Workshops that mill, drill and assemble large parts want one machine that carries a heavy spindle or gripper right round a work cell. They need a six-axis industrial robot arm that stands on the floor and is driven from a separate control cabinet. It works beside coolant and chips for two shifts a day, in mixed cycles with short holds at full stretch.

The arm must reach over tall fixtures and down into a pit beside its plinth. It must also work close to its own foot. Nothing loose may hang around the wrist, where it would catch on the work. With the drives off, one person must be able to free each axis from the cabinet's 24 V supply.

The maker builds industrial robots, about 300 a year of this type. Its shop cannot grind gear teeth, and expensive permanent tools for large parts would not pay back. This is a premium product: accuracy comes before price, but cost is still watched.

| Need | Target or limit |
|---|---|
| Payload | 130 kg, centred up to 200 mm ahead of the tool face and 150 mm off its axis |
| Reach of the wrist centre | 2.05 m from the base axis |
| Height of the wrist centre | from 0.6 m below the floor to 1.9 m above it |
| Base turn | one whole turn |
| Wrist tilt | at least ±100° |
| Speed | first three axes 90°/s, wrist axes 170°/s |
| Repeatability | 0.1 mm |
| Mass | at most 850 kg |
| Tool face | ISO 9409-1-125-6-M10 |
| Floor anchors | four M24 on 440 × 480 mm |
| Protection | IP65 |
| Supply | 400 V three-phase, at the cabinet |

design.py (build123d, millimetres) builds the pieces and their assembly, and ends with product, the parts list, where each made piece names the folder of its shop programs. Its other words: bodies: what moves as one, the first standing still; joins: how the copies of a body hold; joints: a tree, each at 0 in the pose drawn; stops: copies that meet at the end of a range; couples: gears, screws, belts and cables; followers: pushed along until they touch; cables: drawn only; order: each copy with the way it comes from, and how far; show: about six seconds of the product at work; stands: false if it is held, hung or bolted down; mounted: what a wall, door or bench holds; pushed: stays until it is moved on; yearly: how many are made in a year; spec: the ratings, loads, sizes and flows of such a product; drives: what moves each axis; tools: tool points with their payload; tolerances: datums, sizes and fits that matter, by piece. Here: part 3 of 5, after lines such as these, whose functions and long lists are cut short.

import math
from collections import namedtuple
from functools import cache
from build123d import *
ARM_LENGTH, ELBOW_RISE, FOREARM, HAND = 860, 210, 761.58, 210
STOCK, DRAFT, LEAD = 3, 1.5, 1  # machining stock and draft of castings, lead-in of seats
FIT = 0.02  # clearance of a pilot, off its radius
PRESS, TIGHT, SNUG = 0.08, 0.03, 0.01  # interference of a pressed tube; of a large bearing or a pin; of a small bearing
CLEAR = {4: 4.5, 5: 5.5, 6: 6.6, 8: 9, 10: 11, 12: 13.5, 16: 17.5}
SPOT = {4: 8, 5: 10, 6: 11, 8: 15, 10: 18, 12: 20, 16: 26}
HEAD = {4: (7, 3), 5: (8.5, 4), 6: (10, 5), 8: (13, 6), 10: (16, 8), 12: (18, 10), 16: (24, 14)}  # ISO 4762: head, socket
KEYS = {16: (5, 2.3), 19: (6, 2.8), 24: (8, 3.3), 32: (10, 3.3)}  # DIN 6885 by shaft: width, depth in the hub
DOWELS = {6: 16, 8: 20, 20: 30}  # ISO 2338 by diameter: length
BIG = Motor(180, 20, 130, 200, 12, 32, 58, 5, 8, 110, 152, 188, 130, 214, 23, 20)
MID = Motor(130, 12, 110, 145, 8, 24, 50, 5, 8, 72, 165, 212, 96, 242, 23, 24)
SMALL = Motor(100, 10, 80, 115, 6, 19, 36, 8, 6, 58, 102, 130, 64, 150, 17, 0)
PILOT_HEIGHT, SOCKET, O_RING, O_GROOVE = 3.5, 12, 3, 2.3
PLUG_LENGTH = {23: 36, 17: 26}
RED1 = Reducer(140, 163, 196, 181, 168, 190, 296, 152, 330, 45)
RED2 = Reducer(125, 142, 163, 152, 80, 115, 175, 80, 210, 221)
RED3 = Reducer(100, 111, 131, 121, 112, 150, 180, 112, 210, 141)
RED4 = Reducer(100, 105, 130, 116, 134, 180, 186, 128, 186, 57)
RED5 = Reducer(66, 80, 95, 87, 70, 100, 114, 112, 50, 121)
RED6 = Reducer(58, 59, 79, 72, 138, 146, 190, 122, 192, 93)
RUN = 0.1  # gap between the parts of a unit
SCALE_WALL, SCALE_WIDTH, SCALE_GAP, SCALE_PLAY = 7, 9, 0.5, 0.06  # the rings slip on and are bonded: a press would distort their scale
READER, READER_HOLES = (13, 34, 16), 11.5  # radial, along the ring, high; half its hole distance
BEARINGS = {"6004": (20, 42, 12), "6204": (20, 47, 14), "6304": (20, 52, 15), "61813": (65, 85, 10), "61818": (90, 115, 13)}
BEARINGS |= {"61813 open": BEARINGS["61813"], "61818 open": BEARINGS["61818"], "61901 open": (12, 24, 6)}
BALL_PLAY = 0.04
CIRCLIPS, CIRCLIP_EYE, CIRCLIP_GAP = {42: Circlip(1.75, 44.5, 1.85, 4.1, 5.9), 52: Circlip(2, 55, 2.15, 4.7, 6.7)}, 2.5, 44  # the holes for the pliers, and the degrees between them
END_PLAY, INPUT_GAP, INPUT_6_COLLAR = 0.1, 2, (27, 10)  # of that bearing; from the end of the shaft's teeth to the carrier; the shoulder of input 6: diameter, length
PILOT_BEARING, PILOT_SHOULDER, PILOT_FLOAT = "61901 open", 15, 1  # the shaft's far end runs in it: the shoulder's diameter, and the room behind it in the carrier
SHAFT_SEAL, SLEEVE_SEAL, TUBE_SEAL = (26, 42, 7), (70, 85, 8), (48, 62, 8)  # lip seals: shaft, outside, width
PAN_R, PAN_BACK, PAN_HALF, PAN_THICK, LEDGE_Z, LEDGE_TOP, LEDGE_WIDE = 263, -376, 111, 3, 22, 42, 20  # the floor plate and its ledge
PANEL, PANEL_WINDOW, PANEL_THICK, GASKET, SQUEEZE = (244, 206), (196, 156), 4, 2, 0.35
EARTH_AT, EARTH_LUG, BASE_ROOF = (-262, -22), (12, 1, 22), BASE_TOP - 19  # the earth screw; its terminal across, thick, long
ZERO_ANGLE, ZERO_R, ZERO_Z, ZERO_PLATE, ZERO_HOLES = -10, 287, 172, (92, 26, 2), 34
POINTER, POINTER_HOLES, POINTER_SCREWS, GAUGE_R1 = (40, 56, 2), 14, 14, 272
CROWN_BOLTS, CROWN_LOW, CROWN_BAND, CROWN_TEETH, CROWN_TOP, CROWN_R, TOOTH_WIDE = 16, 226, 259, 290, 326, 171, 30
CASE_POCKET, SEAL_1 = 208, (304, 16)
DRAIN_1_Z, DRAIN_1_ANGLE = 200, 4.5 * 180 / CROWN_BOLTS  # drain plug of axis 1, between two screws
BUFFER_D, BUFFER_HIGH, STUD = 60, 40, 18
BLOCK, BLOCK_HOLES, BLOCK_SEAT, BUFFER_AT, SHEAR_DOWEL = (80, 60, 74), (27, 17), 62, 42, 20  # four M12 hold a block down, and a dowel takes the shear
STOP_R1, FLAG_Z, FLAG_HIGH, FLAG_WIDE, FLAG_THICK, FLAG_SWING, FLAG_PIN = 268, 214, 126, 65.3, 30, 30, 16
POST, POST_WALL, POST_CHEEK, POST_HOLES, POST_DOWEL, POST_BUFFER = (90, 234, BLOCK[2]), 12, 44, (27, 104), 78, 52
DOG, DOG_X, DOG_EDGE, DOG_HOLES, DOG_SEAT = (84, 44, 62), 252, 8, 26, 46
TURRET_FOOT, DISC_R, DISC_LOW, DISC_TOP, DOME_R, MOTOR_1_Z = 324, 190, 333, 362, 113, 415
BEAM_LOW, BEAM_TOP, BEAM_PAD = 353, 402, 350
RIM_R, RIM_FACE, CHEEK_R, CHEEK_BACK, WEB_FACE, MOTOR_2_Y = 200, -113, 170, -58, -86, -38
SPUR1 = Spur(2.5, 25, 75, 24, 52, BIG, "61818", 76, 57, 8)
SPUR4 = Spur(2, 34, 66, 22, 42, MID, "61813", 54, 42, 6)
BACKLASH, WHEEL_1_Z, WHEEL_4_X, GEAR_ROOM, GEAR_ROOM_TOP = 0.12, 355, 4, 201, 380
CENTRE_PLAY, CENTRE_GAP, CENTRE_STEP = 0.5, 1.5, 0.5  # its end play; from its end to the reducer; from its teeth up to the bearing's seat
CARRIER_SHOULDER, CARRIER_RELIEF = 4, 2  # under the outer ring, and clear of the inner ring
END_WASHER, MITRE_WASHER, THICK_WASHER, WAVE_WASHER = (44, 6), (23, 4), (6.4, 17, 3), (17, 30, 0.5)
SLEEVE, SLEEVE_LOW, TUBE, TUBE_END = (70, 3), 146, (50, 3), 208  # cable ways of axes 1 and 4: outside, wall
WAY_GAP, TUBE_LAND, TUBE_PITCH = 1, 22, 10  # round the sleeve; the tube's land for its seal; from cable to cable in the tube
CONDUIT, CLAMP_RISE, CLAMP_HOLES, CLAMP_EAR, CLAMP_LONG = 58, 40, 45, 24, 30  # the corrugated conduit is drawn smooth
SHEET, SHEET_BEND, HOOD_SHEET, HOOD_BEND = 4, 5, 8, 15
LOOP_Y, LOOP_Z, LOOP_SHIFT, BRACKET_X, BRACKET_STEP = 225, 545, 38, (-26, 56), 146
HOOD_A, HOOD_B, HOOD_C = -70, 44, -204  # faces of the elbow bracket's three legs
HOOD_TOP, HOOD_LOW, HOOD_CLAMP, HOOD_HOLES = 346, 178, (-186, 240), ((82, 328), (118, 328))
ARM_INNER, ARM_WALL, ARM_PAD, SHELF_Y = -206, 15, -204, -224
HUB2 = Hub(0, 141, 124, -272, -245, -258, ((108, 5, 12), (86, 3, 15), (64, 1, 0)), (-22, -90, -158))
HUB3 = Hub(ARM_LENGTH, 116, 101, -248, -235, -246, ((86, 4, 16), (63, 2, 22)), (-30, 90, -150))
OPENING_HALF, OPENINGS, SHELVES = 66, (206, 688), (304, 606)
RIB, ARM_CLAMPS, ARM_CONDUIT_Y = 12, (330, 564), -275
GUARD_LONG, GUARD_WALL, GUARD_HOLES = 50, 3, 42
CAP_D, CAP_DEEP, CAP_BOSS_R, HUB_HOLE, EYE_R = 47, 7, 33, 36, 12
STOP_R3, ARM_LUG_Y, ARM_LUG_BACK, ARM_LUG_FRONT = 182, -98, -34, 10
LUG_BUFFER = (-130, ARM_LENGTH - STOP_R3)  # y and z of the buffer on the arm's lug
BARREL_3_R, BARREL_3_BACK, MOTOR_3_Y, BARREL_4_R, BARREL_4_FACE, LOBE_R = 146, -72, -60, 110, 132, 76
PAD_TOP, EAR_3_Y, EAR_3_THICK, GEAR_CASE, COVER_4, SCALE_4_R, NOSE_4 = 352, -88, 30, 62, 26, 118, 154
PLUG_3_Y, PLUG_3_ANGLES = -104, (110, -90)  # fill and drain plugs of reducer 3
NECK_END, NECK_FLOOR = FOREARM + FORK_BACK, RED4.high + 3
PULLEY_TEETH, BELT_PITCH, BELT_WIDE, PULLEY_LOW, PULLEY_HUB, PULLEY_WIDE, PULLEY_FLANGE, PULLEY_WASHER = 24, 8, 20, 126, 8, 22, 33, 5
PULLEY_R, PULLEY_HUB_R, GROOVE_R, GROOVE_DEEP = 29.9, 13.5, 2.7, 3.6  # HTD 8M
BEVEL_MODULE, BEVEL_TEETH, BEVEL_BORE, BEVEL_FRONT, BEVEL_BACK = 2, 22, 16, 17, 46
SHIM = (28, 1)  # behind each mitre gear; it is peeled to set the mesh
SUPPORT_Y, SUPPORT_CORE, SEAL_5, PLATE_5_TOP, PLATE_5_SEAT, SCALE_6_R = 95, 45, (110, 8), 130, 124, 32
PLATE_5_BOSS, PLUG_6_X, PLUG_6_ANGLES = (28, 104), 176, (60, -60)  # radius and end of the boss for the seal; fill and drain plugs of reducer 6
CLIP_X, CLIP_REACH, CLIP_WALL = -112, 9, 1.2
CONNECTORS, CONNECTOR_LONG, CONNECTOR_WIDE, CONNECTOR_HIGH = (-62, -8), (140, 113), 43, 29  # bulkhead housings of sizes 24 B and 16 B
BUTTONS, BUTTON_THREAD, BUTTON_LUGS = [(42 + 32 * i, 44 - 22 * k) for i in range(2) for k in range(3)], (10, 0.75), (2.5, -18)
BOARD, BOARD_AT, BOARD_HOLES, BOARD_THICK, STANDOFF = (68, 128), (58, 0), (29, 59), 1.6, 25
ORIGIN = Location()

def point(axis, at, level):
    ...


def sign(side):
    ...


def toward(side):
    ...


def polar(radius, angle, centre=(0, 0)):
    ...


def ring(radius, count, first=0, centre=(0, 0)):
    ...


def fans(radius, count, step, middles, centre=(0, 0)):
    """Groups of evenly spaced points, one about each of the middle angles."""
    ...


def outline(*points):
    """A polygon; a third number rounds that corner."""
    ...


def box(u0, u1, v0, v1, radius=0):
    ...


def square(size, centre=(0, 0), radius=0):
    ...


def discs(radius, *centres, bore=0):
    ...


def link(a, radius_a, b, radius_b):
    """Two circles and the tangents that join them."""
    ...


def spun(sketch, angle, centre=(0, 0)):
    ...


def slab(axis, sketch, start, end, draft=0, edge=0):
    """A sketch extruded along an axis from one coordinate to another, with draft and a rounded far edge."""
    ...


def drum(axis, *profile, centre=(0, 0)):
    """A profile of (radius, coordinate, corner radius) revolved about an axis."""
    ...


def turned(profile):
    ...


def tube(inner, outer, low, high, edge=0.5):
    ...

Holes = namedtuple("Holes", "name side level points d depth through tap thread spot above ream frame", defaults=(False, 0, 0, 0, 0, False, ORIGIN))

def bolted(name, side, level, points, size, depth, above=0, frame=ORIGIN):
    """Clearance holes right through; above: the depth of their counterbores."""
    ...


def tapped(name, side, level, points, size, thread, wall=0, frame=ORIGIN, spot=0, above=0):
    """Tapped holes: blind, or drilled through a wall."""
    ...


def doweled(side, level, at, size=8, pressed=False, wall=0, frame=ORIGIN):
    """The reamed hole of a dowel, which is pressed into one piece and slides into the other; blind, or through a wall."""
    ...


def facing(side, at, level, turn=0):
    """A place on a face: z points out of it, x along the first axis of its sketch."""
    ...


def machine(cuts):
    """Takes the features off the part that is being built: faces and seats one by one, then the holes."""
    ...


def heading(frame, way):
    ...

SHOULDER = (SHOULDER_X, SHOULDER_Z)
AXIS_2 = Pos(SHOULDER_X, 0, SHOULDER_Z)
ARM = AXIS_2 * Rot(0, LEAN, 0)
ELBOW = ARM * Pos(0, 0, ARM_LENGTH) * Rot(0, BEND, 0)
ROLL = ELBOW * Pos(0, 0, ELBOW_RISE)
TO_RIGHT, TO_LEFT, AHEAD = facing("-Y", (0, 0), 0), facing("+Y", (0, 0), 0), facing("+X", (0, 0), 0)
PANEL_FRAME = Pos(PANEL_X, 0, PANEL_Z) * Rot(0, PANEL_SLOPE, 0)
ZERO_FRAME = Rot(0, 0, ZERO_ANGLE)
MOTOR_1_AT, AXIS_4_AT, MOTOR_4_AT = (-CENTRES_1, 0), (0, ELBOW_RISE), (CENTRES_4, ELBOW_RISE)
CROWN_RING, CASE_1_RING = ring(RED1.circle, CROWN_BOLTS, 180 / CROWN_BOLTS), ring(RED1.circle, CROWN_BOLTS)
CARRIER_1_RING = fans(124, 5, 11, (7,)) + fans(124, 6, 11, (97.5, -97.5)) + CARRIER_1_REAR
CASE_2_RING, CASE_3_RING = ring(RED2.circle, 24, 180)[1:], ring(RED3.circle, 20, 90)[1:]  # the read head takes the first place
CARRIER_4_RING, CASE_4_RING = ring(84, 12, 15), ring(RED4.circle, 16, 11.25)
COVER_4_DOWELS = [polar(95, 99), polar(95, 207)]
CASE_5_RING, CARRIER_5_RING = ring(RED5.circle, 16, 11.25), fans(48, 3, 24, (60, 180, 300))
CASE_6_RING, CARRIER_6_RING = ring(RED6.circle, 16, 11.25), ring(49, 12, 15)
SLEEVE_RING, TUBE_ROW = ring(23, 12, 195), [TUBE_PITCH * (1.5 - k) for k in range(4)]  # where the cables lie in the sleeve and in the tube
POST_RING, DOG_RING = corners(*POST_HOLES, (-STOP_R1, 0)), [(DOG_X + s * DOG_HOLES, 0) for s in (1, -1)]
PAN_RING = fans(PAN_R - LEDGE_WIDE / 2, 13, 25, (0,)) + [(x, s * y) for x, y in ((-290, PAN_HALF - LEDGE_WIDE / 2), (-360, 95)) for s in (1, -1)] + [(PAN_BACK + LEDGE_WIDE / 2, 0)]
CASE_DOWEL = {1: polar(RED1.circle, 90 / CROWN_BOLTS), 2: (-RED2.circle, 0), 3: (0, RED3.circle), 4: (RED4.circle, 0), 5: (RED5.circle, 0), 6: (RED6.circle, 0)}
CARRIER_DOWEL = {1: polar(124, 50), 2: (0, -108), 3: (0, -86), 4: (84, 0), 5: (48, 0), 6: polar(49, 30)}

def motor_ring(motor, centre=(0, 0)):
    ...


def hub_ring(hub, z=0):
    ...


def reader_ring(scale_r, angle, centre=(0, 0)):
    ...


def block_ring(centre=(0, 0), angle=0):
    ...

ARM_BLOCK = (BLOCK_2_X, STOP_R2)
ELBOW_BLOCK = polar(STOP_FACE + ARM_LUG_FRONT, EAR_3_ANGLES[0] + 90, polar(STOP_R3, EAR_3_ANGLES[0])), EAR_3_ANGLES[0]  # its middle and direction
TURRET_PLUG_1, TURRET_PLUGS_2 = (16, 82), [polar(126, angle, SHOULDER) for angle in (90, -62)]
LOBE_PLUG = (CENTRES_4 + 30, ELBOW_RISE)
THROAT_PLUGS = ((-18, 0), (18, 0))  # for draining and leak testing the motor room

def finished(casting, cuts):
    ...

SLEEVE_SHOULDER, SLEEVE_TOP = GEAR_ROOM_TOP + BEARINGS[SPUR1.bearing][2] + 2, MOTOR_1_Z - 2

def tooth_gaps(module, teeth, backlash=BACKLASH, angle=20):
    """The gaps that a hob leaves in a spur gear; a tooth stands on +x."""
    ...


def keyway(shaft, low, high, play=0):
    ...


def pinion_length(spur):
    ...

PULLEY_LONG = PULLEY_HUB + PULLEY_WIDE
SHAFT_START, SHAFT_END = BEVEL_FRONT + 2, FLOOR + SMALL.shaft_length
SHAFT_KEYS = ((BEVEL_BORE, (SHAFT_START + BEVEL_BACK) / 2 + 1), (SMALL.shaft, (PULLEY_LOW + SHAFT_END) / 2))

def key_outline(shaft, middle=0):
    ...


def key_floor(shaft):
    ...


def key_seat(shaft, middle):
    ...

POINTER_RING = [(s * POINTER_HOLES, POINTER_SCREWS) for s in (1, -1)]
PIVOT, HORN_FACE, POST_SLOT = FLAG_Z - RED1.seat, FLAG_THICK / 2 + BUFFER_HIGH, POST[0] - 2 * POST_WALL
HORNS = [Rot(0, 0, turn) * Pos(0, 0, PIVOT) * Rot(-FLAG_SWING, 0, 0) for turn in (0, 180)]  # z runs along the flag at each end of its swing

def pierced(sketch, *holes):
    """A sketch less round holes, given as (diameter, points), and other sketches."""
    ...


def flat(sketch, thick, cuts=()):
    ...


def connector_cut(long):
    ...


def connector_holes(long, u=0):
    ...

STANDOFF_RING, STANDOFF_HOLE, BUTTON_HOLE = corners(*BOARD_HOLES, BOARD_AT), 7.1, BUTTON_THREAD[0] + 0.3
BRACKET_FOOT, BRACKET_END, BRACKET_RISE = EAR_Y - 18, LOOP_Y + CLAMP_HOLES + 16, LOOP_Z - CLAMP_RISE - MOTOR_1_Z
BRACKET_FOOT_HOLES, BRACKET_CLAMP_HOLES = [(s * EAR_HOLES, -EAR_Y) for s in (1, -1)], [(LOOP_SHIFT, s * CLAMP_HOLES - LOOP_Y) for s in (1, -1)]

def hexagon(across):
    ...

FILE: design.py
@cache
def make_screw(size, length):
    head, socket = HEAD[size]
    with BuildPart() as screw:
        add(turned([(0, -length), (size / 2, -length, 0.5), (size / 2, 0), (head / 2, 0), (head / 2, size, size / 10), (0, size)]))
        add(slab("Z", hexagon(socket), 0.45 * size, size), mode=Mode.SUBTRACT)
    return screw.part


@cache
def make_sunk_screw(size, length):
    with BuildPart() as screw:
        add(turned([(0, -length), (size / 2, -length, 0.5), (size / 2, -0.62 * size), (1.12 * size, 0), (0, 0)]))
        add(slab("Z", hexagon(HEAD[size][1] - 1), -0.44 * size, 0), mode=Mode.SUBTRACT)
    return screw.part


def make_grease_plug():
    with BuildPart() as plug:
        add(turned([(0, -10), (5, -10, 0.6), (5, 0, 0.6), (0, 0)]))
        add(slab("Z", hexagon(5), -4, 0), mode=Mode.SUBTRACT)
    return plug.part


def make_nut(size, across, high):
    return flat(pierced(hexagon(across), (size, [(0, 0)])), high)


def make_washer(bore, outside, thick):
    return flat(discs(outside / 2, bore=bore / 2), thick)


def make_pin(diameter, length):
    return turned([(0, 0), (diameter / 2, 0, diameter / 10), (diameter / 2, length, diameter / 10), (0, length)])


def make_diamond_pin(diameter, length):
    """Its round half is pressed in. The other half bears on two lands across x, so that it clocks a piece without fighting the pilot."""
    r, edge, half = diameter / 2, diameter / 10, length / 2
    with BuildPart() as pin:
        add(turned([(0, 0), (r, 0, edge), (r, half), (r - FIT / 2, half + edge), (r - FIT / 2, length, edge), (0, length)]))
        add(slab("Z", square(4 * r) - outline((0.7 * r, 0), (0, 1.4 * r), (-0.7 * r, 0), (0, -1.4 * r)), half, length), mode=Mode.SUBTRACT)
    return pin.part


def make_key(shaft):
    return slab("X", key_outline(shaft), key_floor(shaft), key_floor(shaft) + KEYS[shaft][0])


def make_shim():
    return finished(make_washer(BEVEL_BORE, *SHIM) - keyway(BEVEL_BORE, 0, SHIM[1]), [])


def make_bearing_ring(name, outer):
    # The row of balls is drawn as one bead on the inner ring
    bore, outside, wide = BEARINGS[name]
    race, ball = bore / 2 + 0.16 * (outside - bore), 0.14 * (outside - bore)
    with BuildPart() as part:
        if outer:
            add(turned([(race + 0.2, 0), (outside / 2, 0, 0.6), (outside / 2, wide, 0.6), (race + 0.2, wide)]))
        else:
            add(turned([(bore / 2, 0, 0.6), (race, 0), (race, wide), (bore / 2, wide, 0.6)]))
        with Locations((0, 0, wide / 2)):
            Torus(race + ball / 2, ball + BALL_PLAY * outer, mode=Mode.SUBTRACT if outer else Mode.ADD)
    return part.part


def make_circlip(bore):
    """As it sits in its groove; its gap lies on +x."""
    clip = CIRCLIPS[bore]
    r = clip.groove / 2
    eyes, tips = (fans(radius, 2, CIRCLIP_GAP, (0,)) for radius in (r - clip.lug + CIRCLIP_EYE, 2 * r))
    with BuildSketch() as face:
        Circle(r)
        add([discs(r - 0.75 * clip.back, (clip.back / 4, 0)), outline((0, 0), *tips)], mode=Mode.SUBTRACT)
        add([link(eye, CIRCLIP_EYE, tip, CIRCLIP_EYE) for eye, tip in zip(eyes, tips)])
        Circle(r, mode=Mode.INTERSECT)
    return flat(pierced(face.sketch, (CIRCLIP_EYE, eyes)), clip.thick)


def make_lip_seal(shaft, outside, wide):
    r, s = shaft / 2, 1.003 * outside / 2  # its rubber rim is oversize
    return turned([(r + 1, 0), (s, 0, 0.6), (s, wide, 0.6), (s - 2, wide), (s - 2, 2), (r + 3, 2), (r + 2, wide - 1), (r, wide - 2)])


def o_ring_bore(motor):
    return motor.pilot + 6


def make_o_ring(motor):
    with BuildPart() as seal:
        Torus((o_ring_bore(motor) + O_RING) / 2, O_RING / 2)
    return seal.part


def make_hub_cap():
    return turned([(0, CAP_DEEP - 2), (CAP_D / 2 - 2.5, CAP_DEEP - 2), (CAP_D / 2 - 2.5, 0), ((CAP_D + PRESS) / 2, 0, 0.6), ((CAP_D + PRESS) / 2, CAP_DEEP, 0.6), (0, CAP_DEEP)])


def make_buffer():
    return drum("Z", (0, -STUD), (5, -STUD), (5, 0), (BUFFER_D / 2, 0), (BUFFER_D / 2 - 1, BUFFER_HIGH, 4), (0, BUFFER_HIGH))


# ================================================================ bought: servo motors; the flange's face is z = 0, the shaft points to -z
def octagon(across):
    return outline(*[(*p, across / 16) for p in ring(across / 2 / math.cos(math.pi / 8), 8, 22.5)])


def motor_cuts(motor):
    if motor is SMALL:
        return [tapped("flange screws", "-Z", 0, motor_ring(motor), motor.screw, motor.flange, motor.flange)]
    return [bolted("flange screws", "+Z", motor.flange, motor_ring(motor), motor.screw, motor.flange)]


def journal(motor):
    return motor.shaft / 2 + 4


def make_motor_stator(motor):
    j, gap, groove = journal(motor) + RUN, motor.rotor / 2 + 1, o_ring_bore(motor) / 2
    with BuildPart() as stator:
        add(slab("Z", square(motor.square, radius=motor.square / 10), 0, motor.flange))
        add(slab("Z", octagon(motor.square - 4), motor.flange, motor.body))
        add(turned([(0, -PILOT_HEIGHT), (motor.pilot / 2 - FIT, -PILOT_HEIGHT, 0.5), (motor.pilot / 2 - FIT, 0), (0, 0)]))
        add(turned([(0, -5), (j, -5), (j, motor.flange + 4), (gap, motor.flange + 4), (gap, motor.body - 10), (j, motor.body - 10), (j, motor.body), (0, motor.body)]), mode=Mode.SUBTRACT)
        if motor is not SMALL:
            add(slab("Z", discs(groove + 1.35 * O_RING, bore=groove), 0, O_GROOVE), mode=Mode.SUBTRACT)
        machine(motor_cuts(motor))
    return stator.part


def make_motor_brake(motor):
    j, disc = journal(motor) + RUN, motor.rotor / 2 + 1
    with BuildPart() as brake:
        add(slab("Z", octagon(motor.square - 8), motor.body, motor.brake, 0, 4))
        add(turned([(0, motor.body), (j, motor.body), (j, motor.body + 4), (disc, motor.body + 4), (disc, motor.body + 10), (j, motor.body + 10), (j, motor.brake), (0, motor.brake)]), mode=Mode.SUBTRACT)
    return brake.part


def sockets(motor):
    """The mouths of a motor's power and signal sockets; z points out of each."""
    if not motor.spread:
        return [Pos(0, s * (motor.plug - 3), motor.cap_length + SOCKET) for s in (1, -1)]
    return [Rot(0, 0, s * motor.spread) * facing("+X", (0, (motor.brake + motor.cap_length) / 2 + 2), motor.cap / 2 + SOCKET) for s in (1, -1)]

def make_motor_encoder(motor):
    r = motor.cap / 2
    with BuildPart() as encoder:
        add(drum("Z", (0, motor.brake), (r, motor.brake), (r, motor.cap_length, 4), (0.6 * r, motor.cap_length), (0.55 * r, motor.cap_length - 2 * bool(motor.spread)), (0, motor.cap_length - 2 * bool(motor.spread))))
        add([slab("Z", discs(motor.plug / 2), -SOCKET - 3, 0).moved(mouth) for mouth in sockets(motor)])
        add(slab("Z", discs(0.6 * r), motor.brake, motor.brake + 12), mode=Mode.SUBTRACT)
    return encoder.part


def rotor_cuts(motor):
    return [tapped("end screw", "-Z", -motor.shaft_length, [(0, 0)], motor.end_screw, 3 * motor.end_screw)]


def make_motor_rotor(motor):
    j, core, r = journal(motor), motor.rotor / 2, motor.shaft / 2
    with BuildPart() as rotor:
        add(turned([(0, -motor.shaft_length), (r, -motor.shaft_length, 0.5), (r, -motor.shoulder), (j, -motor.shoulder), (j, motor.flange + 4 + RUN), (core, motor.flange + 4 + RUN),
                    (core, motor.body - 10 - RUN), (j, motor.body - 10 - RUN), (j, motor.body + 4.3), (core, motor.body + 4.3), (core, motor.body + 9.7), (j, motor.body + 9.7),
                    (j, motor.brake + 6), (0.27 * motor.cap, motor.brake + 6), (0.27 * motor.cap, motor.brake + 8), (0, motor.brake + 8)]))
        add(keyway(motor.shaft, 4 - motor.shaft_length, -motor.shoulder - 4, 0.3))
        machine(rotor_cuts(motor))
    return rotor.part


def make_plug(size):
    """A keyed round plug; its nut screws over the socket."""
    r, long = size / 2, PLUG_LENGTH[size] - 10
    return turned([(r, -10), (r + 2, -10), (r + 2, 4, 1), (r, 4), (r, long - 6), (r - 2, long), (0, long), (0, 0), (r, 0)])


# ================================================================ bought: cycloidal reducers, along z
def case_bore(unit, low, high):
    """The inside of a case, from high to low: the lips of its seals, and between them the main bearings and the pin ring."""
    r, edge = unit.carrier + RUN, 8
    return [(r, high), (r, high - edge), (r + 7, high - edge), (r + 7, low + edge), (r, low + edge), (r, low)]


def carrier_rim(unit, low, high):
    """The outside of a carrier, from low to high: a main bearing, two cycloid discs, a main bearing."""
    low, step, points = low + 8 + RUN, (high - low - 16 - 2 * RUN + 1) / 4, []
    for k in range(4):
        a, b = low + k * step, low + (k + 1) * step - 1
        points += [(unit.carrier, a), (unit.carrier + 7, a), (unit.carrier + 7, b), (unit.carrier, b)]
    return points


def plain_case(unit, flange=None):
    spigot, flange = unit.spigot - FIT, flange or unit.flange
    return turned([(spigot, unit.low, LEAD), (spigot, unit.seat), (flange, unit.seat, 0.5), (flange, unit.high, LEAD), *case_bore(unit, unit.low, unit.high)])


DRAIN_1 = Rot(0, 0, DRAIN_1_ANGLE)
END_WALL_4 = NECK_FLOOR - 0.5  # the case's end wall lies in the grease: the neck and its seal carrier close the room
CASE_CUTS = {
    1: [bolted("case screws", "+Z", CASE_POCKET, CASE_1_RING, 12, CASE_POCKET - RED1.seat), bolted("crown screws", "+Z", CROWN_LOW, CROWN_RING, 12, CROWN_LOW - RED1.seat),
        tapped("read head", "-Z", RED1.low, reader_ring(RED1.carrier, 180), 4, 11), doweled("-Z", RED1.seat, CASE_DOWEL[1]),
        tapped("drain plug", "+X", RED1.flange - 0.5, [(0, DRAIN_1_Z)], 10, 14, RED1.flange - RED1.carrier - 4, DRAIN_1)],
    2: [bolted("case screws", "+Z", RED2.high, CASE_2_RING, 12, RED2.high - RED2.seat), tapped("read head", "+Z", RED2.high, reader_ring(RED2.carrier, 180), 4, 11), doweled("-Z", RED2.seat, CASE_DOWEL[2])],
    3: [bolted("case screws", "+Z", RED3.high, CASE_3_RING, 10, RED3.high - RED3.seat), tapped("read head", "+Z", RED3.high, reader_ring(RED3.carrier, 90), 4, 11), doweled("-Z", RED3.seat, CASE_DOWEL[3])],
    4: [tapped("neck screws", "+Z", RED4.seat, CASE_4_RING, 10, 20), doweled("+Z", RED4.seat, CASE_DOWEL[4], pressed=True),
        Holes("way to the carrier's screws", "+Z", END_WALL_4, CARRIER_4_RING, SPOT[10], END_WALL_4 - RED4.high, True)],
    5: [bolted("case screws", "+Z", RED5.high, CASE_5_RING, 8, RED5.high - RED5.seat), doweled("-Z", RED5.seat, CASE_DOWEL[5], 6)],
    6: [tapped("case screws", "-Z", RED6.seat, CASE_6_RING, 6, 14), tapped("read head", "-Z", RED6.low, reader_ring(SCALE_6_R, 0), 4, 10, 10), doweled("-Z", RED6.seat, CASE_DOWEL[6], 6),
        *(tapped("grease plugs", "+X", RED6.flange - 0.5, [(0, PLUG_6_X)], 10, 14, 14, Rot(0, 0, angle)) for angle in PLUG_6_ANGLES)]}
CARRIER_4_SEAT, CARRIER_5_SEAT, INPUT_END, CARRIER_1_FLOOR, CARRIER_5_FLOOR, CARRIER_6_FLOOR = 175, 101, 88, 250, 60, 172
CARRIER_CUTS = {
    1: [tapped("turret screws", "+Z", RED1.out, CARRIER_1_RING, 12, 26), doweled("+Z", RED1.out, CARRIER_DOWEL[1], pressed=True)],
    2: [tapped("hub screws", "+Z", RED2.out, hub_ring(HUB2), 12, 24), doweled("+Z", RED2.out, CARRIER_DOWEL[2], pressed=True)],
    3: [tapped("hub screws", "+Z", RED3.out, hub_ring(HUB3), 12, 24), doweled("+Z", RED3.out, CARRIER_DOWEL[3], pressed=True)],
    4: [bolted("through screws", "+Z", CARRIER_4_SEAT, CARRIER_4_RING, 10, CARRIER_4_SEAT - RED4.back, RED4.out - CARRIER_4_SEAT), doweled("-Z", RED4.back, CARRIER_DOWEL[4])],
    5: [bolted("through screws", "+Z", CARRIER_5_SEAT, CARRIER_5_RING, 10, CARRIER_5_SEAT - RED5.out, RED5.back - CARRIER_5_SEAT), doweled("-Z", RED5.out, CARRIER_DOWEL[5], 6)],
    6: [tapped("flange screws", "+Z", RED6.out, CARRIER_6_RING, 8, 14), doweled("+Z", RED6.out, CARRIER_DOWEL[6], 6)]}


def make_case(axis):
    with BuildPart() as case:
        if axis == 1:
            r = RED1.spigot - FIT
            add(turned([(r, RED1.low, LEAD), (r, RED1.seat), (RED1.flange, RED1.seat), (RED1.flange, CROWN_LOW), (r, CROWN_LOW), (r, RED1.high, LEAD), *case_bore(RED1, RED1.low, RED1.high)]))
            add([slab("Z", spun(box(RED1.circle - 12, RED1.flange + 12, -21, 21, 9), 360 * k / CROWN_BOLTS), CASE_POCKET, CROWN_LOW) for k in range(CROWN_BOLTS)], mode=Mode.SUBTRACT)
        elif axis == 4:
            add(turned([(SCALE_4_R, RED4.low, 0.5), (SCALE_4_R, NOSE_4), (RED4.flange, NOSE_4, 2), (RED4.flange, RED4.seat, LEAD), (RED4.spigot - FIT, RED4.seat), (RED4.spigot - FIT, END_WALL_4, LEAD),
                        (SPUR4.sleeve_bore / 2, END_WALL_4), (SPUR4.sleeve_bore / 2, RED4.high + RUN), *case_bore(RED4, RED4.low, RED4.high + RUN)]))
        elif axis == 6:
            add(turned([(RED6.spigot - FIT, RED6.low, 0.5), (RED6.spigot - FIT, RED6.seat), (RED6.flange, RED6.seat, LEAD), (RED6.flange, RED6.high, LEAD),
                        *case_bore(RED6, RED6.seat + 3, RED6.high), (SCALE_6_R + RUN, RED6.seat + 3), (SCALE_6_R + RUN, RED6.low)]))
        else:
            add(plain_case({2: RED2, 3: RED3, 5: RED5}[axis], RED5.flange - 0.5 if axis == 5 else None))
        machine(CASE_CUTS[axis])
    return case.part


def centre_teeth(spur):
    """The radius over a centre gear's teeth; its second bearing passes over them."""
    return BEARINGS[spur.bearing][0] / 2 - CENTRE_STEP


def centre_seat(spur, face, way, play=0):
    """The seat of that bearing in a carrier, from its mouth to the gear's way; way: 1 if it is sunk along z, or -1."""
    _, outside, wide = BEARINGS[spur.bearing]
    r, shoulder, floor = (outside + FIT) / 2, outside / 2 - CARRIER_SHOULDER, face + way * (wide + play)
    relief = floor + way * CARRIER_RELIEF
    return [(r, face, LEAD), (r, floor), (shoulder, floor), (shoulder, relief), (centre_teeth(spur) + RUN, relief)]


def pilot_seat(floor, way):
    """The seat of a pilot bearing in a carrier's floor, from its mouth to the axis."""
    _, outside, wide = BEARINGS[PILOT_BEARING]
    r, end = (outside + FIT) / 2, floor + way * (wide + PILOT_FLOAT)
    return [(r, floor, 0.5), (r, end), (0, end)]


def make_carrier(axis):
    unit = (RED1, RED2, RED3, RED4, RED5, RED6)[axis - 1]
    r, rim = unit.carrier - FIT, carrier_rim(unit, unit.seat + 3 if axis == 6 else unit.low, unit.high)
    if axis == 1:
        way, seat, floor = SLEEVE[0] / 2 + WAY_GAP, SLEEVE_SEAL[1] / 2, unit.back + SLEEVE_SEAL[2]
        profile = [(way, floor), (seat, floor), (seat, unit.back, 0.5), (unit.carrier, unit.back, 0.5), *rim, (r, unit.high), (r, unit.out, LEAD), *centre_seat(SPUR1, unit.out, -1),
                   (centre_teeth(SPUR1) + RUN, CARRIER_1_FLOOR), (way, CARRIER_1_FLOOR)]
    elif axis == 4:
        profile = [*reversed(centre_seat(SPUR4, unit.back, 1, CENTRE_PLAY)), (r, unit.back, LEAD), (r, unit.low), *rim, (unit.carrier, unit.out, LEAD), (centre_teeth(SPUR4) + RUN, unit.out)]
    elif axis == 5:
        recess, floor = PLATE_5_BOSS[0] + 2, PLATE_5_BOSS[1] - 2
        profile = [(0, unit.out - 4), (30 - FIT, unit.out - 4, 0.5), (30 - FIT, unit.out), (unit.carrier, unit.out, LEAD), *rim, (unit.carrier, unit.back), (recess, unit.back), (recess, floor),
                   (13 + RUN, floor), (13 + RUN, CARRIER_5_FLOOR), *pilot_seat(CARRIER_5_FLOOR, -1)]
    elif axis == 6:
        way, seat, floor = SHAFT_SEAL[0] / 2 + RUN, SHAFT_SEAL[1] / 2, unit.back + SHAFT_SEAL[2]
        profile = [(way, floor), (seat, floor), (seat, unit.back, 0.5), (SCALE_6_R, unit.back, 0.5), (SCALE_6_R, unit.seat + 3 + RUN), (unit.carrier, unit.seat + 3 + RUN), *rim, (unit.carrier, unit.out),
                   (30 - FIT, unit.out), (30 - FIT, unit.out + 4, 0.5), (0, unit.out + 4), *reversed(pilot_seat(CARRIER_6_FLOOR, 1)), (way, CARRIER_6_FLOOR)]
    else:
        profile = [(24 + RUN, unit.back), (unit.carrier, unit.back), *rim, (unit.carrier, unit.out - 8), (r, unit.out - 8), (r, unit.out, LEAD), (17, unit.out), (17, unit.back + 44), (24 + RUN, unit.back + 44)]
    return finished(turned(profile), CARRIER_CUTS[axis])


def make_input_gear():
    """The input gear of reducers 2 and 3, keyed on the motor's shaft; z = 0 is the motor's face."""
    bottom = BIG.shaft_length + 3
    with BuildPart() as gear:
        add(turned([(BIG.shaft / 2, BIG.shoulder, LEAD), (24, BIG.shoulder, LEAD), (24, bottom + 8, 4), (15, bottom + 8), (15, INPUT_END, LEAD), (CLEAR[8] / 2, INPUT_END), (CLEAR[8] / 2, bottom), (BIG.shaft / 2, bottom)]))
        add(keyway(BIG.shaft, BIG.shoulder, bottom), mode=Mode.SUBTRACT)
    return gear.part


def centre_gear_cuts(spur, level, side):
    return [tapped("wheel screws", side, level, ring(spur.circle, 6), spur.screw, 12, 12)]


CENTRE_1_CUTS, CENTRE_4_CUTS = centre_gear_cuts(SPUR1, WHEEL_1_Z, "+Z"), centre_gear_cuts(SPUR4, WHEEL_4_X + SPUR4.wide, "-Z")


def centre_journal(spur, face, way, end):
    """A centre gear inside its carrier: from the shoulder at the carrier's face, over the bearing's seat and the teeth, to its bore."""
    bore, _, wide = BEARINGS[spur.bearing]
    r, teeth = (bore + TIGHT) / 2, centre_teeth(spur)
    return [(r, face), (r, face + way * wide), (teeth, face + way * (wide + LEAD)), (teeth, end, LEAD), (spur.sleeve_bore / 2, end)]


def make_centre_gear_1():
    r, top = BEARINGS[SPUR1.bearing][0] / 2, GEAR_ROOM_TOP + BEARINGS[SPUR1.bearing][2]
    return finished(turned([*reversed(centre_journal(SPUR1, RED1.out, -1, CARRIER_1_FLOOR + CENTRE_GAP)), (48, RED1.out), (48, WHEEL_1_Z - 12), (SPUR1.circle + 9, WHEEL_1_Z - 12),
                            (SPUR1.circle + 9, WHEEL_1_Z), (r, WHEEL_1_Z), (r, top, LEAD), (SPUR1.sleeve_bore / 2, top)]), CENTRE_1_CUTS)


def make_centre_gear_4():
    r, low, seat = BEARINGS[SPUR4.bearing][0] / 2, -BEARINGS[SPUR4.bearing][2], WHEEL_4_X + SPUR4.wide
    return finished(turned([(SPUR4.sleeve_bore / 2, low), (r, low, LEAD), (r, seat), (SPUR4.circle + 7, seat), (SPUR4.circle + 7, seat + 12), (35, seat + 12), (35, RED4.back),
                            *centre_journal(SPUR4, RED4.back, 1, RED4.out - CENTRE_GAP)]), CENTRE_4_CUTS)


INPUT_5_CUTS, INPUT_6_CUTS = [tapped("end screw", "+Z", SHAFT_END, [(0, 0)], 6, 17)], [tapped("end screw", "-Z", SHAFT_START, [(0, 0)], 6, 17)]


def pilot_journal(floor, way):
    """The far end of an input shaft: from the axis, over the pilot bearing's seat, to its shoulder."""
    bore, _, wide = BEARINGS[PILOT_BEARING]
    r, end = (bore + SNUG) / 2, floor + way * wide
    return [(0, end), (r, end, 0.5), (r, floor), (PILOT_SHOULDER / 2, floor), (PILOT_SHOULDER / 2, floor - way * INPUT_GAP)]


def make_input_shaft_5():
    end = CARRIER_5_FLOOR + INPUT_GAP
    with BuildPart() as shaft:
        add(turned([*pilot_journal(CARRIER_5_FLOOR, -1), (13, end, LEAD), (13, RED5.high, 0.8), (10, RED5.high), (10, PULLEY_LOW - 0.5), (SMALL.shaft / 2, PULLEY_LOW - 0.5),
                    (SMALL.shaft / 2, SHAFT_END, 0.5), (0, SHAFT_END)]))
        machine([key_seat(*SHAFT_KEYS[1]), *INPUT_5_CUTS])
    return shaft.part


def make_input_shaft_6():
    bore, _, wide = BEARINGS["6304"]
    collar, land, step_at, end = INPUT_6_COLLAR[0] / 2, SHAFT_SEAL[0] / 2, BEVEL_BACK + wide + INPUT_6_COLLAR[1], CARRIER_6_FLOOR - INPUT_GAP
    with BuildPart() as shaft:
        add(turned([(0, SHAFT_START), (BEVEL_BORE / 2, SHAFT_START, 0.5), (BEVEL_BORE / 2, BEVEL_BACK + 0.5), (bore / 2, BEVEL_BACK + 0.5, 0.5), (bore / 2, BEVEL_BACK + wide), (collar, BEVEL_BACK + wide),
                    (collar, step_at), (land, step_at), (land, end, LEAD), *reversed(pilot_journal(CARRIER_6_FLOOR, 1))]))
        add(keyway(BEVEL_BORE, SHAFT_START + 4, BEVEL_BACK - 4, 0.3))
        machine(INPUT_6_CUTS)
    return shaft.part


# ================================================================ bought: mitre gears, belts, encoders, conduit fittings, connectors
def make_mitre_gear():
    """Its apex is the origin. The gaps are those of the spur gear on the back cone, drawn in toward the apex."""
    m, pitch, root_2 = BEVEL_MODULE, BEVEL_MODULE * BEVEL_TEETH / 2, math.sqrt(2)
    small, back_face = 0.72, BEVEL_BACK - SHIM[1]
    at = lambda share, up: (share * (pitch + up / root_2), share * (pitch - up / root_2))
    gap = spun(tooth_gaps(m, round(BEVEL_TEETH * root_2), 0.25)[0], -180 / round(BEVEL_TEETH * root_2)).face().outer_wire()
    back = gap.moved(Plane((0, 0, 2 * pitch), (1, 0, -1), (1, 0, 1)).location)
    cutter = Solid.make_loft([back.transform_geometry(Matrix([[f, 0, 0, 0], [0, f, 0, 0], [0, 0, f, 0], [0, 0, 0, 1]])) for f in (small - 0.06, 1.06)], ruled=True)
    with BuildPart() as gear:
        add(turned([(BEVEL_BORE / 2, BEVEL_FRONT), (small * 2 * pitch - BEVEL_FRONT, BEVEL_FRONT), at(small, m), at(1, m), at(1, -2.2 * m), (14, at(1, -2.2 * m)[1]), (14, back_face, 0.5), (BEVEL_BORE / 2, back_face, 0.6)]))
        add([cutter.rotate(Axis.Z, 360 * (k + 0.5) / BEVEL_TEETH) for k in range(BEVEL_TEETH)], mode=Mode.SUBTRACT)
        add(keyway(BEVEL_BORE, BEVEL_FRONT, BEVEL_BACK), mode=Mode.SUBTRACT)
    return gear.part


def make_belt(centres):
    # Its teeth are drawn on the two free spans only
    span = lambda r: link((centres, 0), r, (0, 0), r)
    with BuildSketch() as band:
        add(span(PULLEY_R + 2.6))
        add(span(PULLEY_R + 0.02), mode=Mode.SUBTRACT)
        add(discs(2.5, *[(-x, s * (PULLEY_R - 0.9)) for x in range(3 * BELT_PITCH, -centres - 2 * BELT_PITCH, BELT_PITCH) for s in (1, -1)]))
    return flat(band.sketch, BELT_WIDE)


def make_scale_ring(seat):
    return tube(seat + SCALE_PLAY / 2, seat + SCALE_WALL, 0, SCALE_WIDTH)


def make_read_head():
    """x points away from the ring."""
    return flat(pierced(square(READER[:2], radius=2), (CLEAR[4], [(0, s * READER_HOLES) for s in (1, -1)])), READER[2])


def make_conduit_clamp():
    # Its two halves are drawn as one
    with BuildSketch() as section:
        add(box(-CLAMP_HOLES - 11, CLAMP_HOLES + 11, 0, CLAMP_EAR, 3))
        add(discs(CONDUIT / 2 + 8, (0, CLAMP_RISE)))
        add(discs(CONDUIT / 2 + 0.5, (0, CLAMP_RISE)), mode=Mode.SUBTRACT)
    return finished(slab("X", section.sketch, -CLAMP_LONG / 2, CLAMP_LONG / 2), [bolted("screws", "+Z", CLAMP_EAR, [(0, s * CLAMP_HOLES) for s in (1, -1)], 8, CLAMP_EAR)])


def grommet(section, lip, *openings):
    """It closes the mouth of a cable way, and holds its cables"""
    r = section[0] / 2 - section[1] + 0.2
    with BuildPart() as rubber:
        add(turned([(0, -10), (r, -10, 1), (r, 0), (r + lip, 0), (r + lip, 3, 1), (0, 3)]))
        add([slab("Z", opening, -10, 3) for opening in openings], mode=Mode.SUBTRACT)
    return rubber.part


def make_sleeve_grommet():
    sizes = [d for power in POWER_CABLE.values() for d in (power, SIGNAL_CABLE)]
    return grommet(SLEEVE, 2, *(discs(d / 2, at) for d, at in zip(sizes, SLEEVE_RING)))


def make_tube_grommet():
    sizes = [d for axis in (5, 6) for d in (POWER_CABLE[axis], SIGNAL_CABLE)]
    return grommet(TUBE, 4, *(discs(d / 2, (y, 0)) for d, y in zip(sizes, TUBE_ROW)))


def make_cable_clip():
    """Its screw is the origin, and the lead runs along x."""
    r = HEAD_LEAD / 2 + CLIP_WALL
    with BuildSketch() as section:
        add(box(-5, CLIP_REACH, 0, 2 * CLIP_WALL))
        add(discs(r, (CLIP_REACH, r)))
        add(discs(HEAD_LEAD / 2, (CLIP_REACH, r)), mode=Mode.SUBTRACT)
    return finished(slab("X", section.sketch, -5, 5), [bolted("screw", "+Z", 2 * CLIP_WALL, [(0, 0)], 4, 2 * CLIP_WALL)])


def make_conduit_end():
    r = CONDUIT / 2 + 0.5
    return turned([(r - 3, -10), (r, -10, 0.6), (r, 0), (r + 4, 0), (r + 4, 8, 1), (r + 1, 8), (r + 1, 36), (r + 6, 36), (r + 6, 46, 1), (r - 3, 46, 1)])


CONNECTOR_FLANGE, CONNECTOR_BACK = 4, 40  # behind the panel stands the frame that grips the cables


def make_connector(long):
    (u, v), rows = connector_cut(long), long // 34
    with BuildPart() as housing:
        add(flat(pierced(square((CONNECTOR_WIDE, long), radius=5), (CLEAR[4], connector_holes(long))), CONNECTOR_FLANGE))
        add(slab("Z", square((u + 7, v + 7), radius=6), CONNECTOR_FLANGE, CONNECTOR_HIGH, 0, 1))
        add(slab("Z", square((u - 2, v - 2), radius=3), 0, -CONNECTOR_BACK))
        add(slab("Z", square((u, v), radius=3), 16, CONNECTOR_HIGH), mode=Mode.SUBTRACT)
        add(slab("Z", discs(2, *[(8 * i, 10 * k) for i in (-1, 0, 1) for k in range(-rows, rows + 1)]), 16, CONNECTOR_HIGH - 3))
    return housing.part


def make_earth_terminal():
    """A ring terminal; its barrel points along x."""
    across, thick, long = EARTH_LUG
    with BuildPart() as terminal:
        add(flat(pierced(link((0, 0), across / 2, (long - 10, 0), 3), (6.5, [(0, 0)])), thick))
        add(slab("X", discs(3, (0, 3.2)), long - 12, long))
    return terminal.part


def make_push_button():
    with BuildPart() as button:
        add(turned([(0, -13), (BUTTON_THREAD[0] / 2, -13, 0.5), (BUTTON_THREAD[0] / 2, 0), (7, 0), (7, 2.5, 0.8), (4, 2.5), (4, 5, 0.5), (0, 5)]))
        add([slab("Z", square((0.8, 2.4), (s * BUTTON_LUGS[0], 0)), BUTTON_LUGS[1], -13) for s in (1, -1)])
    return button.part


def make_standoff():
    return flat(discs(STANDOFF_HOLE / 2, bore=2), STANDOFF)


# ================================================================ where each copy stands, and the order of assembly
COPIES, BODIES, JOINS, ORDER, SCREWS = {}, {"base": []}, [], [], {}
LOCKED = {(4, 10), (4, 20), (5, 20), (5, 25), (6, 16), (6, 20), (6, 25), (8, 20), (8, 25), (8, 40), (8, 45), (8, 50)}  # screws that turn, grip little, or clamp rubber or plastics


def copy(piece, body, place):
    COPIES.setdefault(piece, []).append(place)
    BODIES.setdefault(body, []).append(name := f"{piece}-{len(COPIES[piece])}")
    return name


def step(names, frame, side, travel):
    """One step of the order: the copies come from that side of the frame."""
    return {"put": [names] if isinstance(names, str) else list(names), "from": heading(frame, toward(side)), "travel": travel}


def put(piece, body, place, travel, side="+Z", **joined):
    """joined: the kind of join, and the copy that it joins to."""
    name = copy(piece, body, place)
    JOINS.extend([name, other, kind] for kind, other in joined.items())
    return step(name, place, side, travel)


def group(name, frame, side, travel, *steps):
    """What is built aside, and the step that brings it in."""
    return [{"group": name, "steps": [{"put": steps[0]["put"]}, *steps[1:]]}, step("@" + name, frame, side, travel)]


def screws(size, length, body, frame, side, level, points, sunk=False):
    piece = f"{'Sunk screw' if sunk else 'Screw'} M{size}x{length}" + " with thread lock" * ((size, length) in LOCKED)
    SCREWS[piece] = f"{'ISO10642' if sunk else 'ISO4762'} M{size}x{length}"
    return step([copy(piece, body, frame * facing(side, p, level)) for p in points], frame, side, length + 30)


def tucked(size, length, body, frame, side, level, points):
    """Screws that come in from the side, between two flanges."""
    names = screws(size, length, body, frame, side, level, points)["put"]
    return [{"put": [name], "path": [[c * (length + 5) for c in heading(frame, toward(side))], [c * 80 for c in heading(frame, point(side, (p[0], 0), 0))]]} for name, p in zip(names, points)]


def bearing(size, place, inner, outer, travel, side="+Z"):
    """inner, outer: the body of each ring, and the copy that it is pressed to, unless it slides."""
    rings = [copy(f"Bearing {size} {part} ring", body, place) for part, (body, _) in (("inner", inner), ("outer", outer))]
    JOINS.extend([name, seat, "press"] for name, (_, seat) in zip(rings, (inner, outer)) if seat)
    return step(rings, place, side, travel)


def circlip(body, seat, frame, groove, travel):
    """seat: the copy into whose groove it springs."""
    return put(f"Circlip {groove.cored}", body, frame * facing(groove.side, groove.at, groove.level) * Pos(0, 0, -CIRCLIPS[groove.cored].thick), travel, snap=seat)


DOWEL_NAMES, DIAMOND_NAMES = {8: "Dowel", SHEAR_DOWEL: "Shear dowel"}, {6: "Wrist diamond pin", 8: "Diamond pin"}


def dowel(body, seat, frame, side, at, level, size=8):
    """seat: the copy that it is pressed into, by half its length."""
    return put(DOWEL_NAMES[size], body, frame * facing(side, at, level) * Pos(0, 0, -DOWELS[size] / 2), DOWELS[size] + 10, press=seat)


def diamond_pin(body, seat, frame, side, at, level, size=8):
    """The same beside a pilot on the frame's axis; its lands lie along the circle."""
    place = frame * Plane(point(side, at, level), point(side, at, 0), toward(side)).location
    return put(DIAMOND_NAMES[size], body, place * Pos(0, 0, -DOWELS[size] / 2), DOWELS[size] + 10, press=seat)


MOTORS = {BIG: "Large motor", MID: "Roll motor", SMALL: "Wrist motor"}
PLUGS = {}


def motor(axis, size, body, place, turn=0):
    """A servo motor and its two plugs; turn: where its key points."""
    name = MOTORS[size]
    parts = [copy(f"{name} {part}", body, place) for part in ("stator", "brake", "encoder")] + [copy(f"{name} rotor", f"motor {axis} rotor", place * Rot(0, 0, turn))]
    PLUGS[axis] = [place * mouth * Pos(0, 0, PLUG_LENGTH[size.plug] - 10) for mouth in sockets(size)]
    return [step(parts, place, "+Z", 420), *(put(f"Plug M{size.plug}", body, place * mouth, 40) for mouth in sockets(size))]


def o_ring(size, body, place):
    return put(f"{MOTORS[size]} O ring", body, place * Pos(0, 0, O_GROOVE - O_RING / 2), 100, "-Z")


def reducer(axis, place, case, carrier):
    """Case and carrier, which start a group. Its input gear comes loose, and stands on the anvil while its bearings are pressed on."""
    return {"put": [copy(f"Reducer {axis} case", case, place), copy(f"Reducer {axis} carrier", carrier, place)]}


HEADS = {}


def read_head(axis, body, frame, side, level, scale_r, angle, centre=(0, 0), screw=25):
    holes = reader_ring(scale_r, angle, centre)
    middle = [(a + b) / 2 for a, b in zip(*holes)]
    out = point(side, polar(1, angle), 0)
    HEADS[axis] = place = frame * Plane(point(side, middle, level), out, toward(side)).location
    return [put("Read head", body, place, 40), screws(4, screw, body, frame, side, level + sign(side) * READER[2], holes)]


def stop_block(body, seat, place, sides):
    return [dowel(body, seat, place, "+Z", (0, 0), 0, SHEAR_DOWEL), put("Stop block", body, place, 90), screws(12, 80, body, place, "+Z", BLOCK_SEAT, block_ring()),
            *(put("Buffer", body, place * facing(side, (0, BUFFER_AT), sign(side) * BLOCK[1] / 2), 30) for side in sides)]


def clamp(body, place, sheet=0):
    """sheet: the thickness of the bracket that it is bolted through."""
    holes = [(0, s * CLAMP_HOLES) for s in (1, -1)]
    steps = [put("Conduit clamp", body, place, 130), screws(8, 45 if sheet > SHEET else 40, body, place, "+Z", CLAMP_EAR, holes)]
    return steps + [step([copy("Nut M8", body, place * facing("-Z", p, -sheet)) for p in holes], place, "-Z", 25)] if sheet else steps


def keyed(piece, washer, screw, body, place, long, thick):
    """A gear or pulley on a keyed shaft, with its end washer and screw; z points to the shaft's end."""
    return [put(piece[0], body, place * piece[1], long + 20, piece[2]), put(washer, body, place * Pos(0, 0, long), 20), screws(*screw, body, place, "+Z", long + thick, [(0, 0)], sunk=True)]


FLIP = Rot(180, 0, 0)


def pinion_on(axis, spur, place):
    long = pinion_length(spur)
    return keyed((f"Pinion {axis}", Pos(0, 0, long) * FLIP, "-Z"), "End washer", (8, 25), f"motor {axis} rotor", place * FLIP * Pos(0, 0, spur.motor.shoulder), long, END_WASHER[1])


def pulley_on(body, place):
    return keyed(("Pulley", ORIGIN, "+Z"), "Pulley washer", (6, 20), body, place * Pos(0, 0, PULLEY_LOW), PULLEY_LONG, PULLEY_WASHER)


def mitre_on(body, place):
    return [put("Mitre shim", body, place * Pos(0, 0, BEVEL_BACK - SHIM[1]), 50, "-Z"), put("Mitre gear", body, place, 60, "-Z"), put("Mitre washer", body, place * Pos(0, 0, BEVEL_FRONT) * FLIP, 20), screws(6, 20, body, place, "-Z", BEVEL_FRONT - MITRE_WASHER[1], [(0, 0)], sunk=True)]


def plug(body, frame, side, at, level):
    return put("Grease plug", body, frame * facing(side, at, level), 260 if at in THROAT_PLUGS else 30)


# ---- base and axis 1
POST_AT, PANEL_AT = Pos(-STOP_R1, 0, RED1.seat), PANEL_FRAME * facing("-X", (0, 0), SQUEEZE - GASKET)
FLAG_AT = facing("+X", (0, FLAG_Z), POST_WALL - POST[0] / 2 - STOP_R1)
BOARD_PLACE = PANEL_AT * Pos(*BOARD_AT, PANEL_THICK - STANDOFF) * FLIP
DOG_AT, PAN_AT = facing("-Z", (DOG_X, 0), BEAM_PAD), LEDGE_Z + SQUEEZE - GASKET - PAN_THICK
MOTOR_1, EARTH = facing("+Z", MOTOR_1_AT, MOTOR_1_Z, 90), facing("-Z", EARTH_AT, BASE_ROOF, 180)
ORDER += [{"put": [copy("Base", "base", ORIGIN)]}, put("Earth terminal", "base", EARTH, 200), screws(6, 12, "base", EARTH, "+Z", EARTH_LUG[1], [(0, 0)]),
          put("Floor gasket", "base", Pos(0, 0, PAN_AT + PAN_THICK), 40, "-Z"), put("Floor plate", "base", Pos(0, 0, PAN_AT), 40, "-Z"), screws(6, 16, "base", ORIGIN, "-Z", PAN_AT, PAN_RING),
          dowel("base", "Base-1", POST_AT, "+Z", (0, POST_DOWEL), 0, SHEAR_DOWEL), diamond_pin("base", "Base-1", ORIGIN, "+Z", CASE_DOWEL[1], RED1.seat),
          *group("stop flag", ORIGIN, "+Z", 120,
                 put("Flag post", "base", POST_AT, 60), *(put("Buffer", "base", POST_AT * horn * facing("-Y", (0, POST_BUFFER), HORN_FACE), STUD + 2) for horn in HORNS),
                 put("Stop flag", "flag", FLAG_AT, 80, "+Y"), put("Wave washer", "base", FLAG_AT * Pos(0, 0, FLAG_WIDE + 0.1), 140, "+Y"),
                 put("Flag pin", "base", FLAG_AT * Pos(0, 0, -POST_WALL), 100, press="Flag post-1")),
          screws(12, 80, "base", ORIGIN, "+Z", RED1.seat + BLOCK_SEAT, POST_RING),
          put("Zero plate", "base", ZERO_FRAME * facing("+X", (0, ZERO_Z), ZERO_R), 20),
          screws(6, 16, "base", ZERO_FRAME, "+X", ZERO_R + ZERO_PLATE[2], [(s * ZERO_HOLES, ZERO_Z) for s in (1, -1)]),
          *group("reducer 1", ORIGIN, "+Z", 220,
                 reducer(1, ORIGIN, "base", "turret"),
                 put("Sleeve seal", "turret", Pos(0, 0, RED1.back), 30, "-Z", press="Reducer 1 carrier-1"), plug("base", DRAIN_1, "+X", (0, DRAIN_1_Z), RED1.flange - 1.5),
                 diamond_pin("turret", "Reducer 1 carrier-1", ORIGIN, "+Z", CARRIER_DOWEL[1], RED1.out),
                 put("Scale ring 1", "turret", Pos(0, 0, RED1.back + 3), 30, "-Z", glue="Reducer 1 carrier-1"),
                 *read_head(1, "base", ORIGIN, "-Z", RED1.low, RED1.carrier, 180)),
          screws(12, 40, "base", ORIGIN, "+Z", CASE_POCKET, CASE_1_RING),
          put("Crown ring", "base", ORIGIN, 200), screws(12, 120, "base", ORIGIN, "+Z", CROWN_TEETH, CROWN_RING),
          put("Turret seal", "base", Pos(0, 0, SEAL_1[0]), 110, press="Crown ring-1"),
          *group("centre gear 1", ORIGIN, "+Z", 120,
                 put("Centre gear 1", "centre gear 1", ORIGIN, 0),
                 bearing("61818 open", Pos(0, 0, RED1.out) * FLIP, ("centre gear 1", "Centre gear 1-1"), ("turret", None), 100),
                 put("Centre wheel 1", "centre gear 1", Pos(0, 0, WHEEL_1_Z), 60), screws(8, 25, "centre gear 1", ORIGIN, "+Z", WHEEL_1_Z + 15, ring(SPUR1.circle, 6)),
                 bearing(SPUR1.bearing, Pos(0, 0, GEAR_ROOM_TOP), ("centre gear 1", "Centre gear 1-1"), ("turret", None), 30)),
          *group("turret", ORIGIN, "+Z", 280,
                 put("Turret", "turret", ORIGIN, 0), put("Cable sleeve", "turret", Pos(0, 0, SLEEVE_LOW), 120, "-Z", press="Turret-1"),
                 dowel("turret", "Turret-1", DOG_AT, "+Z", (0, 0), 0, SHEAR_DOWEL), put("Stop dog", "turret", DOG_AT, 90), screws(16, 70, "turret", ORIGIN, "-Z", BEAM_PAD - DOG_SEAT, DOG_RING),
                 put("Zero pointer", "turret", DOG_AT * facing("+X", (0, 0), DOG[0] / 2), 20), screws(4, 10, "turret", DOG_AT, "+X", DOG[0] / 2 + POINTER[2], POINTER_RING)),
          screws(12, 55, "turret", ORIGIN, "+Z", DISC_TOP, CARRIER_1_RING), plug("turret", ORIGIN, "+Z", TURRET_PLUG_1, MOTOR_1_Z - 5)]

for turn in (0, 180):
    foot = facing("+Z", MOTOR_1_AT, MOTOR_1_Z, turn)
    ORDER += [put("Conduit bracket", "turret", foot, 260), screws(8, 20, "turret", foot, "+Z", SHEET, BRACKET_FOOT_HOLES), *clamp("turret", foot * Pos(LOOP_SHIFT, -LOOP_Y, BRACKET_RISE), SHEET)]
LOOP_START = MOTOR_1_AT[0] - LOOP_SHIFT + CLAMP_LONG / 2
ORDER += [put("Conduit end", "turret", facing("+X", (LOOP_Y, LOOP_Z), LOOP_START), 40, press="Conduit clamp-2"),  # the holder's two halves clamp it
          put("Sleeve grommet", "turret", Pos(0, 0, SLEEVE_TOP), 30, press="Cable sleeve-1"),
          *group("motor 1", ORIGIN, "+Z", 380, *motor(1, BIG, "turret", MOTOR_1, -90), o_ring(BIG, "turret", MOTOR_1), *pinion_on(1, SPUR1, MOTOR_1 * Rot(0, 0, -90))),
          screws(12, 40, "turret", ORIGIN, "+Z", MOTOR_1_Z + BIG.flange, motor_ring(BIG, MOTOR_1_AT))]

# ---- axis 2 and the upper arm
SIDE_2, OUT_2, MOTOR_2 = AXIS_2 * TO_RIGHT, ARM * TO_RIGHT, facing("+Y", SHOULDER, MOTOR_2_Y, 180)
ORDER += [diamond_pin("turret", "Turret-1", SIDE_2, "+Z", CASE_DOWEL[2], RED2.seat),
          *group("reducer 2", ORIGIN, "-Y", 200,  # the carrier's back lies on the anvil while its pin is pressed in
                 step([copy("Reducer 2 case", "turret", SIDE_2), copy("Reducer 2 carrier", "upper arm", OUT_2), copy("Reducer 2 input gear", "motor 2 rotor", MOTOR_2 * FLIP)], ORIGIN, "-Y", 0),
                 diamond_pin("upper arm", "Reducer 2 carrier-1", OUT_2, "+Z", CARRIER_DOWEL[2], RED2.out)),
          screws(12, 80, "turret", SIDE_2, "+Z", RED2.high, CASE_2_RING),
          put("Scale ring 2", "upper arm", OUT_2 * Pos(0, 0, RED2.high + 4), 50, glue="Reducer 2 carrier-1"), *read_head(2, "turret", SIDE_2, "+Z", RED2.high, RED2.carrier, 180),
          *group("motor 2", ORIGIN, "+Y", 260, *motor(2, BIG, "turret", MOTOR_2), o_ring(BIG, "turret", MOTOR_2)),
          screws(12, 40, "turret", ORIGIN, "+Y", MOTOR_2_Y + BIG.flange, motor_ring(BIG, SHOULDER)), *(plug("turret", ORIGIN, "+Y", p, CHEEK_BACK - 1) for p in TURRET_PLUGS_2),
          screws(8, 50, "motor 2 rotor", MOTOR_2, "-Z", -INPUT_END, [(0, 0)]),
          *group("upper arm", ORIGIN, "-Y", 200,
                 put("Upper arm", "upper arm", ARM, 0),
                 *(put("Hub cap", "upper arm", ARM * facing("-Y", (0, hub.z), hub.boss + CAP_DEEP), 120, press="Upper arm-1") for hub in (HUB2, HUB3)),
                 *stop_block("upper arm", "Upper arm-1", ARM * facing("+Y", ARM_BLOCK, ARM_PAD, 90), ("+Y", "-Y")),
                 put("Buffer", "upper arm", ARM * facing("-X", LUG_BUFFER, ARM_LUG_BACK), 30),
                 *(s for z in ARM_CLAMPS for s in clamp("upper arm", ARM * facing("+Y", (0, z), ARM_CONDUIT_Y - CLAMP_RISE, 90)))),
          screws(12, 55, "upper arm", ARM, "-Y", HUB2.floor, hub_ring(HUB2))]
for z, turn in zip(OPENINGS, (0, 180)):
    floor = ARM * facing("-Y", (0, z), SHELF_Y, turn)
    holes = [(s * GUARD_HOLES, 0) for s in (1, -1)]
    ORDER += [put("Conduit guard", "upper arm", floor, 150), *(put("Thick washer", "upper arm", floor * Pos(*p, GUARD_WALL), 140) for p in holes),
              screws(6, 20, "upper arm", floor, "+Z", GUARD_WALL + THICK_WASHER[2], holes)]

# ---- elbow: axes 3 and 4
SIDE_3, OUT_3, MOTOR_3 = ELBOW * TO_RIGHT, ARM * Pos(0, 0, ARM_LENGTH) * TO_RIGHT, ELBOW * facing("+Y", (0, 0), MOTOR_3_Y, 180)
ALONG_4, MOTOR_4 = ROLL * AHEAD, ELBOW * facing("-X", MOTOR_4_AT, -COVER_4, 90)
HOOD_END = ELBOW * facing("-Y", HOOD_CLAMP, HOOD_C)
ORDER += [*group("reducer 3", ORIGIN, "-Y", 0,
                 step([copy("Reducer 3 case", "elbow", SIDE_3), copy("Reducer 3 carrier", "upper arm", OUT_3), copy("Reducer 3 input gear", "motor 3 rotor", MOTOR_3 * FLIP)], ORIGIN, "-Y", 0),
                 diamond_pin("upper arm", "Reducer 3 carrier-1", OUT_3, "+Z", CARRIER_DOWEL[3], RED3.out))[:1],
          *group("motor 3", ORIGIN, "+Y", 0, *motor(3, BIG, "elbow", MOTOR_3), o_ring(BIG, "elbow", MOTOR_3))[:1],
          *group("elbow", ORIGIN, "+Y", 380,
                 put("Elbow housing", "elbow", ELBOW, 0), plug("elbow", ELBOW, "+X", LOBE_PLUG, GEAR_CASE),
                 *(plug("elbow", ELBOW * Rot(0, -angle, 0), "+X", (PLUG_3_Y, 0), BARREL_3_R - 1.5) for angle in PLUG_3_ANGLES),
                 diamond_pin("elbow", "Elbow housing-1", SIDE_3, "+Z", CASE_DOWEL[3], RED3.seat), diamond_pin("elbow", "Elbow housing-1", ALONG_4, "+Z", CARRIER_DOWEL[4], RED4.back),
                 *(dowel("elbow", "Elbow housing-1", ROLL, "-X", p, 0) for p in COVER_4_DOWELS),
                 step("@reducer 3", ORIGIN, "-Y", 140), screws(10, 50, "elbow", SIDE_3, "+Z", RED3.high, CASE_3_RING),
                 put("Scale ring 3", "upper arm", OUT_3 * Pos(0, 0, RED3.high + 4), 50, glue="Reducer 3 carrier-1"), *read_head(3, "elbow", SIDE_3, "+Z", RED3.high, RED3.carrier, 90),
                 *stop_block("elbow", "Elbow housing-1", ELBOW * facing("-Y", ELBOW_BLOCK[0], EAR_3_Y, ELBOW_BLOCK[1]), ["-Y"]),
                 step("@motor 3", ORIGIN, "+Y", 320), screws(12, 40, "elbow", ELBOW, "+Y", MOTOR_3_Y + BIG.flange, motor_ring(BIG)),
                 screws(8, 50, "motor 3 rotor", MOTOR_3, "-Z", -INPUT_END, [(0, 0)])),
          screws(12, 45, "upper arm", ARM, "-Y", HUB3.floor, hub_ring(HUB3, ARM_LENGTH)),
          *read_head(4, "elbow", ELBOW, "+X", BARREL_4_FACE, SCALE_4_R, 90, AXIS_4_AT),
          *group("reducer 4", ROLL, "+X", 260,
                 reducer(4, ALONG_4, "forearm", "elbow"), diamond_pin("forearm", "Reducer 4 case-1", ALONG_4, "+Z", CASE_DOWEL[4], RED4.seat),
                 put("Scale ring 4", "forearm", ALONG_4 * Pos(0, 0, RED4.low + 2), 170, "-Z", glue="Reducer 4 case-1")),
          screws(10, 70, "elbow", ALONG_4, "+Z", CARRIER_4_SEAT, CARRIER_4_RING),
